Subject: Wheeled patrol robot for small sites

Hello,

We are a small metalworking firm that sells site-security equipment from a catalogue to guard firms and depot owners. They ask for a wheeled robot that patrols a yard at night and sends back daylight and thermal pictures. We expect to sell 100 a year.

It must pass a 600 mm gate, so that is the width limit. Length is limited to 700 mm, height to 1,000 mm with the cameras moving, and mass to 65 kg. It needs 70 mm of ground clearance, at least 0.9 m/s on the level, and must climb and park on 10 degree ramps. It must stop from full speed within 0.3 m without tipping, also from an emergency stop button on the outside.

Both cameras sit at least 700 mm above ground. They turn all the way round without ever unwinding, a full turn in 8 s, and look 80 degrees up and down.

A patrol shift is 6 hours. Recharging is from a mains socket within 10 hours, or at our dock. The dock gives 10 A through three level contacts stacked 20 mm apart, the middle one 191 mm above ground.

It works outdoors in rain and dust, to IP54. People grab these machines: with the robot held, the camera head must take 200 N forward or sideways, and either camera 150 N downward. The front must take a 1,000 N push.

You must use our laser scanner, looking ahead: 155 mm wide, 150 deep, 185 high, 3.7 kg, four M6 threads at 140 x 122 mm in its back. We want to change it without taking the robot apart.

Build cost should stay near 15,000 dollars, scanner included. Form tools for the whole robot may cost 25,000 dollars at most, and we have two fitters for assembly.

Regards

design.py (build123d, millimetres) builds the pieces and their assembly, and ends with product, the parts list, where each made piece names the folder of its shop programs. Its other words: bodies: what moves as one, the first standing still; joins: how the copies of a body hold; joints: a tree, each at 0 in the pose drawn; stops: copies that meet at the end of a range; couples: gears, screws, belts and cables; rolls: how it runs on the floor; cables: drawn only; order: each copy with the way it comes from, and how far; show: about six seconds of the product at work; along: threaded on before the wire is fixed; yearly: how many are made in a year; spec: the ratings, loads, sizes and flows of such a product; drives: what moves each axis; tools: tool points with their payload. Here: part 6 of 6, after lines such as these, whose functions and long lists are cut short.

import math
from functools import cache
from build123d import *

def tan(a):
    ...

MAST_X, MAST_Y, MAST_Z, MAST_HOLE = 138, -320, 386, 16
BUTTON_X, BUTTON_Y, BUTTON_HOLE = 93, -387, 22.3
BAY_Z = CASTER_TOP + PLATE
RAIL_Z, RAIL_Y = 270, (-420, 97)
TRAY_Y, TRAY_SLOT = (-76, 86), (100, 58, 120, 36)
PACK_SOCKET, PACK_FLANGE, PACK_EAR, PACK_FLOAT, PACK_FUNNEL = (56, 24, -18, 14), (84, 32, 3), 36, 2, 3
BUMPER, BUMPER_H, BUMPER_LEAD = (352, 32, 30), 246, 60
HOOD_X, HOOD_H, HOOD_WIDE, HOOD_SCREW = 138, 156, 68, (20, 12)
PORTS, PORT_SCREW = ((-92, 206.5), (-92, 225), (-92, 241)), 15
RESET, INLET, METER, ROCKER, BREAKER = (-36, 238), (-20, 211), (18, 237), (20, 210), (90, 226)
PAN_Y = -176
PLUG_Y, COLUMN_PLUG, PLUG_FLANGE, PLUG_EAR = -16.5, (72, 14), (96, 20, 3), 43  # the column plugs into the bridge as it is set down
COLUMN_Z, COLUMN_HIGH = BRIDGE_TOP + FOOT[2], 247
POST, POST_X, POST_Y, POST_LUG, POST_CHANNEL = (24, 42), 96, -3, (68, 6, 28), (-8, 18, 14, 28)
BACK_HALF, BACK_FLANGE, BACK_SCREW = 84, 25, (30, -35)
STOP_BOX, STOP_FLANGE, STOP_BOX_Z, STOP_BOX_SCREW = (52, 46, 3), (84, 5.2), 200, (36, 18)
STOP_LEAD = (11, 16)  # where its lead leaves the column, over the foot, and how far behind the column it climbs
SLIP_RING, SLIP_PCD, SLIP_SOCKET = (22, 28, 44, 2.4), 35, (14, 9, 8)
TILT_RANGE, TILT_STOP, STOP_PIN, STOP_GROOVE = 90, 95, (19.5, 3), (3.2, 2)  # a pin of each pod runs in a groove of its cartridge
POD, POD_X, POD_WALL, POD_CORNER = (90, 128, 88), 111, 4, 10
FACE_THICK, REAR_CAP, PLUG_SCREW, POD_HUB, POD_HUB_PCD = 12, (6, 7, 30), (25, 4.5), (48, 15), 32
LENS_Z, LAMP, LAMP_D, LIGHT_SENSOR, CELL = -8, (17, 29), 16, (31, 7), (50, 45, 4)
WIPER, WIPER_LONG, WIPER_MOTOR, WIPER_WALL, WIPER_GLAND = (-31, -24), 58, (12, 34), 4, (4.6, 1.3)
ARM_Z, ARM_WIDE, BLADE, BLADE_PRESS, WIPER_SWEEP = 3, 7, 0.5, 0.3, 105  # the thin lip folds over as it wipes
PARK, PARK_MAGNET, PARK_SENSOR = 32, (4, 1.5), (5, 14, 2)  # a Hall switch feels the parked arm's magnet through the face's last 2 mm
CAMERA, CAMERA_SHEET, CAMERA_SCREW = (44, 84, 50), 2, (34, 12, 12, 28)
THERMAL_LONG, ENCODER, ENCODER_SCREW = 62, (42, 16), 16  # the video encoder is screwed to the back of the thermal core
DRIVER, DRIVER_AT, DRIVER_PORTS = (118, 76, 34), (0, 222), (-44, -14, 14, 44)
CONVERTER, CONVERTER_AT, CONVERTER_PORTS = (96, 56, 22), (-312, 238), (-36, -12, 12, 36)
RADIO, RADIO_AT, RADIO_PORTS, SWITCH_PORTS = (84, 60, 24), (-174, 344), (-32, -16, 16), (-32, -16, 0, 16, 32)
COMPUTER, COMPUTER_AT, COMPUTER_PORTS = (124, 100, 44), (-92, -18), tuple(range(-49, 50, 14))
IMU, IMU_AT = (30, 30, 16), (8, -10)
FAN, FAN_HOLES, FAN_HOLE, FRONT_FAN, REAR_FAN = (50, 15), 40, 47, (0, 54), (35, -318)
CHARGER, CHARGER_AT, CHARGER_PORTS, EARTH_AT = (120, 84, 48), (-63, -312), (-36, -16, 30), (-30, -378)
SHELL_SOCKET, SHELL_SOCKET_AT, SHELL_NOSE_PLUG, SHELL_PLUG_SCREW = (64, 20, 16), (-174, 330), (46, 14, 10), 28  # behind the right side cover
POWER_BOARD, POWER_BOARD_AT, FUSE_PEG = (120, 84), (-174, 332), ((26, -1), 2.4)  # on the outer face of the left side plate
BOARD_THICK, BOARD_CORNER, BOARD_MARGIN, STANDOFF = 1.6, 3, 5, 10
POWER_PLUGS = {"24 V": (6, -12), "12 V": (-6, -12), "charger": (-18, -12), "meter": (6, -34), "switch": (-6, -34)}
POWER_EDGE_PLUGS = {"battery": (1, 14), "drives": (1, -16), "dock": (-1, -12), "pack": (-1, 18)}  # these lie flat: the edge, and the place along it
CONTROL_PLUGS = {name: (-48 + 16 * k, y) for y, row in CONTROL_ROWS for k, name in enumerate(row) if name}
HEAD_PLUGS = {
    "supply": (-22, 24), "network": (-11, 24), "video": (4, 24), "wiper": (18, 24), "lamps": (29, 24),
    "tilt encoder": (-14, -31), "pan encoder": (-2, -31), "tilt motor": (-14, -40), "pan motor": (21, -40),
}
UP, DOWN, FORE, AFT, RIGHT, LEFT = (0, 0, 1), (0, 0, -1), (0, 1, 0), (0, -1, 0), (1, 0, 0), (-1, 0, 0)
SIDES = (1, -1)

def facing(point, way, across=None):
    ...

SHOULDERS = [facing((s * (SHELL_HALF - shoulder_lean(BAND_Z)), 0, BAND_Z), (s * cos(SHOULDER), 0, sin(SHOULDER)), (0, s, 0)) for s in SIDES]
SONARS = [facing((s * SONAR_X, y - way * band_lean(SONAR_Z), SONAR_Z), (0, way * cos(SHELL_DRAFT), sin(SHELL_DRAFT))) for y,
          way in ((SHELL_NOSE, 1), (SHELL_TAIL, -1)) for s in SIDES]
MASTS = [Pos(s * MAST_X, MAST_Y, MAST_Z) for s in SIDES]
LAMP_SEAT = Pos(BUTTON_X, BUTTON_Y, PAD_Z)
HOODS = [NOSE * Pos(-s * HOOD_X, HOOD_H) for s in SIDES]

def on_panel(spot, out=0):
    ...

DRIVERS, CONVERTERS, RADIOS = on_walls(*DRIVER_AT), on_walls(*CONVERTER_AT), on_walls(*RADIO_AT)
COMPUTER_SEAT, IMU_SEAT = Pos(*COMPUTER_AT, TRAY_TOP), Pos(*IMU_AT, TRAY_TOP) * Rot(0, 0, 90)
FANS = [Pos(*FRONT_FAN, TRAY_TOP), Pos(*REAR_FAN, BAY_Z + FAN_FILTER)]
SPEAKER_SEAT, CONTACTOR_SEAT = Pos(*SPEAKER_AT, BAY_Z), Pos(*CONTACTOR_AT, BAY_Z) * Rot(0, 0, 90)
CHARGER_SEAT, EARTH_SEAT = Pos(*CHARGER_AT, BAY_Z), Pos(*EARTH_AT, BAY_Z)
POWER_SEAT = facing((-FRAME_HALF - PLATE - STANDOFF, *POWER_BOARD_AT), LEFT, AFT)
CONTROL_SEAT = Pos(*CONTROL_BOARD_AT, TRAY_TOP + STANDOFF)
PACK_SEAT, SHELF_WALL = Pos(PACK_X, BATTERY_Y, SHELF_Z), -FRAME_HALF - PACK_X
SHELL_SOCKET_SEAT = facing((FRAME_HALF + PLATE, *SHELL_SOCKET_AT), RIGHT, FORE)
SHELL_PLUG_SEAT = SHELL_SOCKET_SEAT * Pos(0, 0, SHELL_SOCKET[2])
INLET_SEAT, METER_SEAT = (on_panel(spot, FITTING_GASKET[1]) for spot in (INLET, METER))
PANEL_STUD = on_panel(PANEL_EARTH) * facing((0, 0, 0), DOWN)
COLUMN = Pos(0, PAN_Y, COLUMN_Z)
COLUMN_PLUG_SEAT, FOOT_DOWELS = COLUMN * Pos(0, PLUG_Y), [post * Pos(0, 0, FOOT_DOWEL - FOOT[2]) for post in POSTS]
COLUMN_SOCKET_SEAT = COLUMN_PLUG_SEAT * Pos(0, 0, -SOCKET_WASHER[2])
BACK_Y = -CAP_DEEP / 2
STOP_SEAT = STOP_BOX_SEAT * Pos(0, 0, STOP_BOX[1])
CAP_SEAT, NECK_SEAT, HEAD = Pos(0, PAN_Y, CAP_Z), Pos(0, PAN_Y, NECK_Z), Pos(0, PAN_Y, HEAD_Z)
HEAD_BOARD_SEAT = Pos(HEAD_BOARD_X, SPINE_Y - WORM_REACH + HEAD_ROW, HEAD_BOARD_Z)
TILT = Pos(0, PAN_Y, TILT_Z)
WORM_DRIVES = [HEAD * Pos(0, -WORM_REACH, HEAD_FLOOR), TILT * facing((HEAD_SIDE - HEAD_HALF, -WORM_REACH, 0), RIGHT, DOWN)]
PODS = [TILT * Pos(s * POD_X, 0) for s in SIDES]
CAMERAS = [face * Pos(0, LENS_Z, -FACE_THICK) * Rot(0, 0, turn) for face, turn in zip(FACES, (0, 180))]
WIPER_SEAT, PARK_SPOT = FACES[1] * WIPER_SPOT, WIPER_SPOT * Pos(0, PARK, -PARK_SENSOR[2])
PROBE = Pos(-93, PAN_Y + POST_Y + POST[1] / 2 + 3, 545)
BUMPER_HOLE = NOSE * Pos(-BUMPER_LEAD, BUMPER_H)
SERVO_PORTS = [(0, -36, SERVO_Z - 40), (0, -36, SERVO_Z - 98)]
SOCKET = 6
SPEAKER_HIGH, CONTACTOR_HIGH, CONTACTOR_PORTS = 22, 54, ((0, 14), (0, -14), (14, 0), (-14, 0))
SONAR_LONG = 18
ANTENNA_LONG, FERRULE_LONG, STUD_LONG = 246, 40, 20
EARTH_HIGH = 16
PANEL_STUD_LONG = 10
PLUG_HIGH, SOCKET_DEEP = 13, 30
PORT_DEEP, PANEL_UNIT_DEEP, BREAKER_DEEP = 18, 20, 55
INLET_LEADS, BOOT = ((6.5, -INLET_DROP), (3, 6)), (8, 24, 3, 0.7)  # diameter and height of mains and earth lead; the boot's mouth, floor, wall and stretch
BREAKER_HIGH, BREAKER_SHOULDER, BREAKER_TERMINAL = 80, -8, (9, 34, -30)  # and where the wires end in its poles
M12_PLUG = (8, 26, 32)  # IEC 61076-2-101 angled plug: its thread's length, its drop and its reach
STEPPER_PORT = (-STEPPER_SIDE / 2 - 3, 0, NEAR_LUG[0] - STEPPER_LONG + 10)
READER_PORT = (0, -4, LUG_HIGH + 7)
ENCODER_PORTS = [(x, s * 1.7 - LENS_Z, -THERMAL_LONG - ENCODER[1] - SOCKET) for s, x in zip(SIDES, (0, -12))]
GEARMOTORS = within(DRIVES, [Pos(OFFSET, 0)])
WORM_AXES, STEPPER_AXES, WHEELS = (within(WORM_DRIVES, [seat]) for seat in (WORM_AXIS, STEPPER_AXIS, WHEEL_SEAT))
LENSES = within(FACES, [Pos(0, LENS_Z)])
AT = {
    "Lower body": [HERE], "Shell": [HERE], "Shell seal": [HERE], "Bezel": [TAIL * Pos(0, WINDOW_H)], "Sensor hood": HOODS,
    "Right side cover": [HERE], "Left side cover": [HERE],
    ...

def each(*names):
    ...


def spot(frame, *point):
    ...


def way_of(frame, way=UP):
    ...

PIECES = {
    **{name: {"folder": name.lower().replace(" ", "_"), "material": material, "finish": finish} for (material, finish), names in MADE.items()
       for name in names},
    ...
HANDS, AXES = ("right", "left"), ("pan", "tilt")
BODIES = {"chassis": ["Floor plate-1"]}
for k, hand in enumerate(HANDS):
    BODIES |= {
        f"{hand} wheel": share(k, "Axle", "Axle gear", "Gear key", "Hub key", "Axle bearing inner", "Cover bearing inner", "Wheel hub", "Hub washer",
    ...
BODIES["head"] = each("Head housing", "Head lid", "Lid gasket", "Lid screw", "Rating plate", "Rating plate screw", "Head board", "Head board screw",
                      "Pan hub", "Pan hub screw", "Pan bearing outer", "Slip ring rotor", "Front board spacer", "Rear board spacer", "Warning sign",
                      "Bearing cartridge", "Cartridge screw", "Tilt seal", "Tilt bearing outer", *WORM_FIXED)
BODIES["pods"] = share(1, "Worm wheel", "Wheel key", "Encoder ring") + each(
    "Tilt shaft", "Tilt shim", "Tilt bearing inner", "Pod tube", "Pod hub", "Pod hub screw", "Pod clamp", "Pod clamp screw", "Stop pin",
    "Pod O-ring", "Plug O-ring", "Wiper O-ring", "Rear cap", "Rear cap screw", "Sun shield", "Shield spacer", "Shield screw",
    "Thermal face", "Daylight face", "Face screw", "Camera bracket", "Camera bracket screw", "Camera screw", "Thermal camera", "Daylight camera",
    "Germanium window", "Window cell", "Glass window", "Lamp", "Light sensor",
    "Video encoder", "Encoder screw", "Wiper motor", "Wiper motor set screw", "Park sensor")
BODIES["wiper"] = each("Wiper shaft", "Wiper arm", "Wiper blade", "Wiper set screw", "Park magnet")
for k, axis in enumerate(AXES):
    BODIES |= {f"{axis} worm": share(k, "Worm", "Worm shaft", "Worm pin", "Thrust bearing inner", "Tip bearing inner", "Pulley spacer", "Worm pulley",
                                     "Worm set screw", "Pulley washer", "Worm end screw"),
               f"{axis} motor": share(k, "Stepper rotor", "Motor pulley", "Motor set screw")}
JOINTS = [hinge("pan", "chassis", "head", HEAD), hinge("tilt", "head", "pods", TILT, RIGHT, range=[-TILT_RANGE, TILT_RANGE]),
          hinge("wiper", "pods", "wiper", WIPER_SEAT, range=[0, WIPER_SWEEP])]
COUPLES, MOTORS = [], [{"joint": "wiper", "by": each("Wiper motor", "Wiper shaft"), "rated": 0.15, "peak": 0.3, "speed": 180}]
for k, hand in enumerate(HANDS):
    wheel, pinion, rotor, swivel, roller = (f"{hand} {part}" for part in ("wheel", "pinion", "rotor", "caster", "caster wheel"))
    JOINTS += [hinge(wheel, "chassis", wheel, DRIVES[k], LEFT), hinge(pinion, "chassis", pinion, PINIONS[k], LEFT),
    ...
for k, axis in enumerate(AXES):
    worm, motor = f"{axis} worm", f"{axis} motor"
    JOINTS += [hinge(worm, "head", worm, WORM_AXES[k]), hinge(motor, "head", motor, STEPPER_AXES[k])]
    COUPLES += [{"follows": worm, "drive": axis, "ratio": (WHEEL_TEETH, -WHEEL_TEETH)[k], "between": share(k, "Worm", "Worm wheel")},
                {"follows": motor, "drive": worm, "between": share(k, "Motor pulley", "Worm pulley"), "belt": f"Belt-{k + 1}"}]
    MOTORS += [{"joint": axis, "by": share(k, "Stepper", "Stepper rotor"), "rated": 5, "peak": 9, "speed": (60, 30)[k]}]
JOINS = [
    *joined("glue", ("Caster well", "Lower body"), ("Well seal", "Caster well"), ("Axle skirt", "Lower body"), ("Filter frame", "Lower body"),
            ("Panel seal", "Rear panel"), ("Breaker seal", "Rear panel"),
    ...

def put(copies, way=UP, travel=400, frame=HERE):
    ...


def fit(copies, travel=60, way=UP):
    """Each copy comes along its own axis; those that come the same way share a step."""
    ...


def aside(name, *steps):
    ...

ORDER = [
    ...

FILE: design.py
    *aside("battery cassette", put("Floor plate-1"), put("Floor seal-1", DOWN), put("Battery pan-1"), put("Battery-1"), put(each("Battery pad")),
           put(each("Battery strap")), fit(each("Strap screw"), 220)),
    # The cassette stands on a block while the robot, hung by its side plates, is let down over it or lifted off it
    *put("@battery cassette", DOWN, 260), *fit(each("Floor screw")),
    *put("Right side cover-1", UP, 80, SHOULDERS[0]), *put("Left side cover-1", UP, 80, SHOULDERS[1]), *fit(each("Side cover screw", "Deck screw")),
]


def socket(frame, point, way=UP):
    """Where a cable ends; its z points along the cable."""
    return frame * facing(point, way)


def ports(frame, case, row):
    return [socket(frame, (x, 0, case[2] + SOCKET)) for x in row]


def plugs(frame, table):
    return {name: socket(frame, (*at, BOARD_THICK)) for name, at in table.items()}


def behind(frame, depth, up=0):
    return socket(frame, (0, up, -depth), DOWN)


def lead(d, start, end, *way, on="chassis", then=None, tight=False, finish="black rubber"):
    """A cable between two sockets: at one height, or round a list of corners (tight: round those alone). then: the corner from which it lies on the pods."""
    bend = BEND * d

    def reach(port, z):
        at, out = port.position, Vector(way_of(port))
        if abs(out.Z) > 0.9:
            return [at, at + out * (z - at.Z) / out.Z]
        knee = at + out * 1.4 * bend
        return [at, knee] + [Vector(knee.X, knee.Y, z)] * (abs(z - knee.Z) > 2 * bend)

    if isinstance(way[0], (int, float)):
        line = reach(start, way[0]) + reach(end, way[0])[::-1]
    elif on == "chassis" and not tight:
        line = reach(start, way[0][2]) + [Vector(corner) for corner in way] + reach(end, way[-1][2])[::-1]
    else:
        line = [start.position, *[Vector(corner) for corner in way], end.position]
    line = [point for point, last in zip(line, [None] + line) if last is None or (point - last).length > 0.1]
    marks = [(line[0], line[1] - line[0], 0)]
    for k, (a, b, c) in enumerate(zip(line, line[1:], line[2:])):
        u, v = (b - a).normalized(), (c - b).normalized()
        if u.get_angle(v) > 1:
            run = bend * tan(u.get_angle(v) / 2)
            marks += [(b - u * run, u, k), (b + v * run, v, k)]
    marks.append((line[-1], line[-1] - line[-2], len(line)))
    return {"d": d, "finish": finish, "through": [["pods" if then is not None and k >= then else on, [round(v, 2) for v in at],
                                                   [round(v, 4) for v in heading.normalized()]] for at, heading, k in marks]}


BEND, RED, BLUE, EARTH = 3.3, "#b3261e plastic", "#3567b0 plastic", "#9bb52a plastic"
POWER_Z, SIGNAL_Z, DATA_Z, GAP_Y = 314, 305, 342, -86  # heights of the looms over the battery, and the gap in front of it
OUTSIDE_X, BEHIND_Y, RISER_Y = -207, -290, -350  # the looms' way round the left side plate, and up from under the breaker
POWER, CONTROL, HEAD_IO = plugs(POWER_SEAT, POWER_PLUGS), plugs(CONTROL_SEAT, CONTROL_PLUGS), plugs(HEAD * HEAD_BOARD_SEAT, HEAD_PLUGS)
CONTACTS = [socket(CONTACTOR_SEAT, (*port, CONTACTOR_HIGH + SOCKET)) for port in CONTACTOR_PORTS]
RAIL_24, RAIL_12 = (ports(frame, CONVERTER, row) for frame, row in zip(CONVERTERS, (CONVERTER_PORTS[::2], CONVERTER_PORTS)))
WIRELESS, SWITCH, PC = ports(RADIOS[0], RADIO, RADIO_PORTS), ports(RADIOS[1], RADIO, SWITCH_PORTS), ports(COMPUTER_SEAT, COMPUTER, COMPUTER_PORTS)
CHARGE, INHIBIT, MAINS = ports(CHARGER_SEAT, CHARGER, CHARGER_PORTS)
WALL_Z, CHANNEL_Y = RADIO_AT[1], POST_Y + POST_CHANNEL[0]
COLUMN_WAYS = {"head supply": 32, "stop": 22, "scanner supply": 12, "microphone": -22, "scanner data": -12, "head data": -32}
UNDER = {name: socket(COLUMN_SOCKET_SEAT, (x, 0, -SOCKET_DEEP), DOWN) for name, x in COLUMN_WAYS.items()}
OUTLET_Z, LOOP = 8, (BACK_HALF - 9, BACK_Y + 8)  # the leads leave the column's plug low, and the scanner's lie in slack loops
SLIP_BELOW = [socket(NECK_SEAT, (s * 3, 0, -SLIP_RING[3] - SLIP_SOCKET[2]), DOWN) for s in SIDES]
SLIP_ABOVE = [socket(NECK_SEAT, (-s * 2, 0, SLIP_RING[1] + 9)) for s in SIDES]
ARCH_Z, FRONT_Y, REAR_Y = 37.5, 44, -60  # the leads' way over the head board and round its edges, from the tilt axis


def edge_plug(name, off):
    edge, at = POWER_EDGE_PLUGS[name]
    return socket(POWER_SEAT, (edge * (POWER_BOARD[0] / 2 - 8), at + off, BOARD_THICK + 3), (edge, 0, 0))


def breaker_pole(pole, end):
    across, reach, deep = BREAKER_TERMINAL
    return socket(on_panel(BREAKER), (pole * across, end * reach, deep), (0, end, 0))


def round_the_plate(plug, y):
    return [(OUTSIDE_X, y, plug.position.Z)]


def pack_port(x, way):
    """Where a lead leaves the battery's socket, fore or aft."""
    return socket(PACK_SEAT, (x, way[1] * PACK_SOCKET[1] / 2, (PACK_FLANGE[2] + PACK_SOCKET[3]) / 2), way)


def in_column(*corners):
    return [spot(COLUMN, *corner) for corner in corners]


def plug_end(s, y, z=OUTLET_Z):
    return socket(COLUMN_PLUG_SEAT, (s * COLUMN_PLUG[0] / 2, y, z), (s, 0, 0))


def head_lead(k, finish):
    s, channel = SIDES[k], SIDES[k] * (POST_X - 5)
    way = in_column((s * 62, PLUG_Y + 3.5, OUTLET_Z), (channel, CHANNEL_Y, 50), (channel, CHANNEL_Y, COLUMN_HIGH + 7))
    return lead(4, plug_end(s, 3.5), SLIP_BELOW[k], *way, finish=finish)


def scanner_lead(k, d, finish):
    s, (x, y), plug = SIDES[k], LOOP, AT["Scanner plug"][k]
    start, end = socket(COLUMN_PLUG_SEAT, (s * 12, -COLUMN_PLUG[1] / 2, OUTLET_Z), AFT), socket(plug, (M12_PLUG[2], 0, -M12_PLUG[1]), RIGHT)
    return lead(d, start, end, *in_column((s * 12, y, OUTLET_Z), (s * x, y, OUTLET_Z)), (s * x, end.position.Y, end.position.Z), tight=True, finish=finish)


def shell_lead(d, start, end, row, tier, *corners):
    """A lead of the shell, to the fore (1) or aft (-1) end of its plug: a row and a tier place it in its loom, which passes these corners."""
    port = socket(SHELL_PLUG_SEAT, (end * SHELL_SOCKET[0] / 2, 4 - 4 * tier, 10 - 4 * row), (end, 0, 0))
    return lead(d, start, port, *[(x - 4 * row, y - 4 * row * end, z - 4 * tier) for x, y, z in corners])


def socket_end(end, up):
    return socket(SHELL_SOCKET_SEAT, (end * SHELL_SOCKET[0] / 2, up, SHELL_SOCKET[2] - 5), (end, 0, 0))


def down_the_gap(x, top, z):
    return (x, GAP_Y, top), (x, GAP_Y, z)


def up_the_slot(x, z, top):
    return (x, TRAY_SLOT[1], z), (x, TRAY_SLOT[1], top)


def in_head(*corners):
    return [spot(TILT, *corner) for corner in corners]


def over(plug, z=ARCH_Z):
    return plug.position.X, plug.position.Y - PAN_Y, z


def into_shaft(plug, x, y, z):
    """A slack loop from a plug of the head board into the slot of the tilt shaft."""
    return over(plug), (plug.position.X, FRONT_Y, ARCH_Z), (x, FRONT_Y, z), (x, y, z)


REAR_TIE, FRONT_TIE, *TIES = [spot(clip, 0, 0, -11) for clip in AT["Harness clip"]]
BONNET_TIES, PAD_TIES = TIES[:3], TIES[3:]
FRONT_WAY, REAR_WAY = [(FRONT_TIE[0], *BONNET_TIES[2][1:]), FRONT_TIE], [(REAR_TIE[0] - 8, -345, REAR_TIE[2] + 4), REAR_TIE]
PAD_WAY = [PAD_TIES[2], *REAR_WAY]

# Supply rails
#   100-240 V AC: the fused C14 inlet feeds only the isolated charger; its earth pin is bonded to a stud on the frame, and that to one on the rear panel
#   43.8 V: charger (4 A, fused 7.5 A) and nose strips (10 A, fused 15 A, in 2.5 mm2) go through a part of the power board that has its own minus,
#     to the battery's charge port. That lies ahead of the breaker, so the robot charges switched off too, in 8 h from the mains.
#     A 16 A relay keeps the strips dead off the dock; the dock itself feeds its coil, so it also charges a flat battery
#   38.4 V, 32 A: battery, breaker, power board, in single cores of 6 mm2. From its fuses, which stand behind the left side cover:
#     30 A through the contactor to the two servo drivers (10 A each, 25 A peak), in single cores of 4 mm2; they feed motor, brake and encoder
#     5 A to the 24 V converter (6 A), which feeds only the control board
#     5 A to the 12 V converter (8 A): computer, and the control board with fans, lamp, relays and contactor coil
#   24 V from the control board, each lead behind a resettable fuse there:
#     through the wake switch: scanner (1.5 A), network switch and radio (0.75 A), and one slip ring for the head's electronics (2 A)
#     through the stop relay: one slip ring for both steppers and the wiper (2 A), and the rocker (1.1 A)
#   5 V, 1 A, on the control board: ultrasonic and drop sensors, inertial unit
#   12 V, 2 A, on the head board: lamps, and the video encoder with both cameras
#   3.3 V, 1 A, on the head board: its controller, both angle encoders, and the wiper's encoder and park switch
# The video encoder puts both pictures on the network, and passes the computer's commands to the head board over a serial port.
# On the mains, and when parked with a tenth of its charge left, the controller opens the wake switch and shuts the computer down by its ignition input.
# Then 3.5 W are left: the 123 Wh last 35 h, and the reset button or a timer wakes it.
# Both contacts of the stop button are fed through the charger's drive-inhibit contact, so nothing moves while the mains cord is live.
# The stop is of category 1: one contact drops the stop relay and starts the drivers' own ramp, which ends in torque-off;
# the other drops the contactor after 0.8 s. The drivers ramp on their bus's own energy when the supply fails.
# Braking is limited to 11 N m a wheel, 169 N, where the tail lifts at 258 N; it takes 0.34 s, and the brakes close only at standstill, to hold on 15 degrees.
# On slopes over 3 degrees the robot keeps to 0.4 m/s, from which not even locked wheels overturn it.
# The bumper only opens the drivers' forward limit, so the robot can back off. Scanner and ultrasonic sensors guard the tyres, and slow the robot
# to 0.1 m/s near obstacles: 4 mm of switching travel, 20 ms and 1.7 mm of braking then take 7.7 of the 10.7 mm by which it leads the tyres.
# The rocker releases both brakes for pushing only while it is held and the stop circuit is closed; the controller reads it, and does not drive meanwhile.
# Ring terminals and most plugs on the leads are left off
CABLES = [
    lead(INLET_LEADS[0][0], behind(INLET_SEAT, PANEL_UNIT_DEEP, INLET_LEADS[0][1]), MAINS, 265),
    *[lead(INLET_LEADS[1][0], start, socket(EARTH_SEAT, (0, 0, EARTH_HIGH)), start.position.Z, finish=EARTH)
      for start in (behind(INLET_SEAT, PANEL_UNIT_DEEP, INLET_LEADS[1][1]), PANEL_STUD * Pos(0, 0, PANEL_STUD_LONG))],
    lead(3, INHIBIT, CONTROL["charger"], SIGNAL_Z - 4),
    *[lead(5, POWER[name], end, *round_the_plate(POWER[name], BEHIND_Y), finish=RED)
      for name, end in (("24 V", RAIL_24[0]), ("12 V", RAIL_12[0]), ("charger", CHARGE))],
    lead(3, POWER["meter"], behind(METER_SEAT, PANEL_UNIT_DEEP), *round_the_plate(POWER["meter"], BEHIND_Y)),
    lead(3, POWER["switch"], CONTROL["dock"], *round_the_plate(POWER["switch"], GAP_Y), (0, GAP_Y, SIGNAL_Z + 4)),
    *[lead(d, screw * Pos(0, 0, 2), end, *down_the_gap(4 * k, screw.position.Z, end.position.Z), (end.position.X, GAP_Y, end.position.Z), finish=finish)
      for k, (screw, d, finish) in enumerate(zip(AT["Terminal screw"], (2, 3.6, 3.6), (BLUE, "black rubber", RED)))
      for end in [edge_plug("dock", 3.5 * (1 - k))]],
    lead(5, RAIL_24[1], CONTROL["24 V"], 322), lead(4, CONTROL["scanner"], UNDER["scanner supply"], 338), lead(3, CONTROL["network"], SWITCH[0], WALL_Z),
    lead(4, CONTROL["head"], UNDER["head supply"], 334),
    lead(4, RAIL_12[1], PC[0], (-112, -250, DATA_Z), (-112, -100, DATA_Z)), lead(4, RAIL_12[2], CONTROL["supply"], 322),
    lead(5, SWITCH[1], UNDER["scanner data"], WALL_Z, finish=BLUE), lead(4, SWITCH[2], UNDER["head data"], WALL_Z, finish=BLUE),
    scanner_lead(0, 4, "black rubber"), scanner_lead(1, 5, BLUE), head_lead(0, "black rubber"), head_lead(1, BLUE),
    lead(5, SWITCH[3], WIRELESS[2], WALL_Z, finish=BLUE), lead(4, SWITCH[4], PC[1], WALL_Z, finish=BLUE),
    *[lead(4, start, port, (start.position.X, BEHIND_Y + 24, start.position.Z), (115, BEHIND_Y + 24, WALL_Z))
      for start, port in zip((socket_end(-1, -3), socket_end(-1, 3)), WIRELESS)],
    lead(6, socket_end(1, 0), CONTROL["shell"], (socket_end(1, 0).position.X, GAP_Y + 8, SHELL_SOCKET_AT[1])),
    shell_lead(3, behind(SONARS[0], SONAR_LONG), 1, 0, 1, BONNET_TIES[2], *FRONT_WAY),
    shell_lead(3, behind(SONARS[1], SONAR_LONG), 1, 1, 1, BONNET_TIES[0], *FRONT_WAY),
    shell_lead(4, behind(MASTS[0], STUD_LONG), -1, 0, 0, (190, MAST_Y, PAD_TIES[0][2]), REAR_TIE),
    shell_lead(4, behind(MASTS[1], STUD_LONG), -1, 1, 0, (-MAST_X, *PAD_TIES[0][1:]), *PAD_WAY),
    shell_lead(3, behind(SONARS[2], SONAR_LONG), -1, 0, 1, *PAD_WAY),
    shell_lead(3, behind(SONARS[3], SONAR_LONG), -1, 1, 1, PAD_TIES[0], *PAD_WAY),
    lead(3, CONTROL["stop"], UNDER["stop"], 350),
    lead(3, socket(COLUMN_PLUG_SEAT, (0, -COLUMN_PLUG[1] / 2, STOP_LEAD[0]), AFT), socket(STOP_SEAT, (0, -10.5, STOP_LEAD[1] - STOP_BOX[1]), AFT),
         *in_column((0, BACK_Y - STOP_LEAD[1], STOP_LEAD[0])), tight=True),
    shell_lead(3, behind(LAMP_SEAT, STUD_LONG), -1, 1, 2, (150, BUTTON_Y, 338), *REAR_WAY),
    *[lead(4, behind(on_panel(at), PORT_DEEP), port, (-56, -372, at[1]), (-56, -372, DATA_Z - 4), (-40, -130, DATA_Z - 4)) for at, port in zip(PORTS, PC[2:])],
    lead(3, socket(SPEAKER_SEAT, (0, 0, SPEAKER_HIGH + SOCKET)), PC[5], DATA_Z), lead(4, CONTROL["computer"], PC[7], DATA_Z),
    lead(2, PC[6], UNDER["microphone"], DATA_Z),
    lead(2, plug_end(-1, -4.5, 6.5), PROBE * Pos(0, 0, 22), *in_column(
        (-56, PLUG_Y - 4.5, 6.5), (-70, -36, 4.5), (-92, -36, 4.5), (-92, -36, 30), (-86, BACK_Y - 5, 90), (-79, BACK_Y - 4, 190),
        (-80, BACK_Y - 4, COLUMN_HIGH + 24), (-80, 8 - BACK_Y, COLUMN_HIGH + 24), (-93, 14 - BACK_Y, COLUMN_HIGH - 30)), spot(PROBE, 0, 0, 40)),
    lead(3, pack_port(15, FORE), CONTROL["battery"], pack_port(15, FORE).position.Z),
    lead(3, CONTACTS[1], CONTROL["contactor"], POWER_Z + 6),
    lead(3, behind(on_panel(ROCKER), PANEL_UNIT_DEEP), CONTROL["rocker"], POWER_Z),
    lead(3, behind(on_panel(RESET), PANEL_UNIT_DEEP), CONTROL["reset"], POWER_Z + 4),
    lead(3, ports(IMU_SEAT, IMU, (0,))[0], CONTROL["imu"], SIGNAL_Z + 4),
    lead(3, behind(BUMPER_HOLE, 0), CONTROL["bumper"], *up_the_slot(BUMPER_LEAD, BUMPER_H, SIGNAL_Z + 4)),
    lead(2, socket(FANS[0], (FAN[0] / 2, 0, 7), RIGHT), CONTROL["fan 1"], SIGNAL_Z),
    lead(2, socket(FANS[1], (0, FAN[0] / 2, 7), FORE), CONTROL["fan 2"], SIGNAL_Z + 4),
]
for s, finish in zip(SIDES, (RED, "black rubber")):  # plus and minus of the battery's circuit, and of its charge port
    x, main, fed = BREAKER[0] + s * BREAKER_TERMINAL[0], edge_plug("battery", -3.6 * s), edge_plug("drives", -3.6 * s)
    load, charge, charging = pack_port(9 * s, AFT), pack_port(-10 - 3 * s, FORE), edge_plug("pack", -2.5 * s)
    CABLES += [
        lead(5.2, load, breaker_pole(s, 1), (load.position.X, -215, load.position.Z), (x, -330, 328), finish=finish),
        lead(3.6, charge, charging, (charge.position.X, GAP_Y, charge.position.Z), (charging.position.X, GAP_Y, charging.position.Z), finish=finish),
        lead(5.2, breaker_pole(s, -1), main, (x, RISER_Y, BAY_Z + 3), (x, RISER_Y, main.position.Z), finish=finish),
        lead(4.4, fed, Pos(0, 2.3 * s) * CONTACTS[0], (fed.position.X, -262 + 2.3 * s, fed.position.Z), finish=finish),
        *[lead(4.4, Pos(2.3 * s, 0) * CONTACTS[2 + k], Pos(0, 0, 2.3 * s) * ports(DRIVERS[k], DRIVER, DRIVER_PORTS)[0],
               *down_the_gap(side * 100 + 2.3 * s, POWER_Z, DRIVER_AT[1] + 2.3 * s), finish=finish) for k, side in enumerate(SIDES)],
    ]

for k, s in enumerate(SIDES):
    _, motor, encoder, bus = ports(DRIVERS[k], DRIVER, DRIVER_PORTS)
    CABLES += [
        *[lead(d, port, socket(GEARMOTORS[k], at, AFT), DRIVER_AT[1]) for d, port, at in zip((8, 4), (motor, encoder), SERVO_PORTS)],
        lead(4, bus, CONTROL[f"driver {k + 1}"], *up_the_slot(TRAY_SLOT[0] + s * 10 - 15, DRIVER_AT[1], SIGNAL_Z)),
        lead(3, behind(HOODS[k], -3.2), CONTROL[f"drop {k + 1}"], spot(HOODS[k], 0, 0, -17), (s * HOOD_X, RAIL_Y[1] - 6, BUMPER_H - 10),
             *up_the_slot(TRAY_SLOT[0] + s * 5 - 15, BUMPER_H - 10, SIGNAL_Z)),
    ]
    plug, drive, angle = (HEAD_IO[name] for name in (("supply", "network")[k], f"{AXES[k]} motor", f"{AXES[k]} encoder"))
    stepper, reader = socket(STEPPER_AXES[k], STEPPER_PORT, LEFT), socket(WORM_DRIVES[k], READER_PORT)
    (x, y, z), row, level_z = stepper.position - TILT.position, reader.position.Y - PAN_Y, (8, 0)[k]
    CABLES += [
        lead(3.5, SLIP_ABOVE[k], plug, *in_head((-s * 2, 0, -17), *[(plug.position.X, FRONT_Y, h) for h in (-17, ARCH_Z)], over(plug)), on="head",
             finish=(RED, BLUE)[k]),
        lead(3, stepper, drive, *in_head((x, y - 10.5, z), (x, y - 10.5, 12), (drive.position.X, REAR_Y - 22, ARCH_Z - 2), over(drive, ARCH_Z - 2)),
             on="head"),
        lead(2, reader, angle, *in_head(((0, angle.position.X)[k], row, level_z), *[(angle.position.X, REAR_Y, h) for h in (level_z, ARCH_Z - 6)],
                                        over(angle, ARCH_Z - 6)), on="head"),
    ]
GAP_X, OVER = POD_X - CAMERA[0] / 2 - 2, LAMP[1]  # the gap between a pod's hub and its camera, and the room over the camera
VIDEO_IO = [socket(CAMERAS[0], port, DOWN) for port in ENCODER_PORTS]
ENCODER_TOP = [socket(CAMERAS[0], (x, ENCODER[0] / 2, -THERMAL_LONG - ENCODER[1] / 2), FORE) for x in (0, -8)]


def round_the_encoder(port):
    x, y, z = port.position - TILT.position
    return (GAP_X, 1.5, z), (GAP_X, y - 14, z), (x, y - 14, z)


CABLES += [
    lead(3.5, HEAD_IO["video"], VIDEO_IO[0], *in_head(*into_shaft(HEAD_IO["video"], 14, 1.5, 1.7), *round_the_encoder(VIDEO_IO[0])), on="head",
         then=3, finish=BLUE),
    lead(3, socket(PODS[1], (CAMERA[0] / 2, -1.5, -2), RIGHT), VIDEO_IO[1], *in_head(*round_the_encoder(VIDEO_IO[1])), on="pods"),
    lead(2, socket(PODS[0], (0, 0, LENS_Z + CAMERA[2] / 2)), ENCODER_TOP[0], *in_head((POD_X, 0, OVER), over(ENCODER_TOP[0], OVER)), on="pods"),
    lead(2, behind(AT["Light sensor"][0], FACE_THICK), ENCODER_TOP[1],
         *in_head((POD_X, 30, LIGHT_SENSOR[0] - 4), over(ENCODER_TOP[1], LIGHT_SENSOR[0] - 4)), on="pods"),
    *[lead(2, HEAD_IO["lamps"], behind(lamp, 9),
           *in_head(*into_shaft(HEAD_IO["lamps"], 4, 2, 2 * s), (-GAP_X, 2, 2 * s), (-GAP_X, 2, OVER), (-s * LAMP[0] - POD_X, 30, OVER)), on="head",
           then=3) for s, lamp in zip(SIDES, AT["Lamp"])],
    lead(2, HEAD_IO["wiper"], behind(WIPER_SEAT, WIPER_WALL + WIPER_MOTOR[1]),
         *in_head(*into_shaft(HEAD_IO["wiper"], -2, -2, 2), (-GAP_X, -2, 2), (-GAP_X, -2, OVER), (WIPER[0] - POD_X, -2, OVER),
                  (WIPER[0] - POD_X, -2, WIPER[1])), on="head", then=3),
    lead(1.5, HEAD_IO["wiper"], behind(AT["Park sensor"][0], PARK_SENSOR[1]),
         *in_head(*into_shaft(HEAD_IO["wiper"], -6, 4.2, 0), (-GAP_X, 4.2, 0), (-GAP_X, 4.2, OVER), (WIPER[0] - POD_X, 4.2, OVER),
                  (WIPER[0] - POD_X, 4.2, WIPER[1] + PARK)), on="head", then=3),
]

product = {
    "name": "Wheeled security patrol robot",
    "yearly": 100,
    "pieces": PIECES,
    "bodies": BODIES,
    "joins": JOINS,
    "joints": JOINTS,
    "stops": [{"joint": "tilt", "at": s * TILT_STOP, "between": ["Stop pin-1", "Bearing cartridge-1"]} for s in SIDES],
    "couples": COUPLES,
    "drives": MOTORS,
    "tools": [{"on": "Daylight face-1", "at": spot(LENSES[1]), "payload_kg": 0.5},
              {"on": "Thermal face-1", "at": spot(LENSES[0]), "payload_kg": 0.5}],
    "rolls": {"along": list(FORE), "wheels": [[f"{hand} {joint}", f"{tyre}-{k + 1}"] for joint,
                                              tyre in (("wheel", "Tyre"), ("caster wheel", "Caster tread")) for k, hand in enumerate(HANDS)]},
    "cables": CABLES,
    "order": ORDER,
    "show": [
        {"move": {"roll": 450}, "seconds": 1.5},
        {"move": {"pan": 150, "tilt": 35}, "seconds": 1.5},
        {"move": {"wiper": WIPER_SWEEP}, "seconds": 0.5},
        {"move": {"wiper": 0, "tilt": -55}, "seconds": 1},
        {"move": {"roll": 900, "pan": 360, "tilt": 0}, "seconds": 2},
    ],
    "spec": {
        "size": [512, 606, 850], "volts": 38.4, "watts": 560, "run_hours": 6,
        "grams": 57000,
        "ip": 54,  # the body; the pods are sealed to IP65, and the rear sockets are only sheltered by their recess
        "loads": [
            {"on": "Head housing-1", "newtons": 200, "way": list(RIGHT)}, {"on": "Head housing-1", "newtons": 200, "way": list(FORE)},
            {"on": "Pod tube-1", "newtons": 150, "way": list(DOWN)}, {"on": "Stop button head-1", "newtons": 200, "way": list(FORE)},
            {"on": "Antenna-1", "newtons": 30, "way": list(AFT), "at": spot(MASTS[0], 0, 0, ANTENNA_LONG)},
            {"on": "Bumper-1", "newtons": 1000, "way": list(AFT)},
            {"joint": "right wheel", "newton_metres": 50}, {"joint": "pan", "newton_metres": 20}, {"joint": "tilt", "newton_metres": 12},
        ],
    },
}
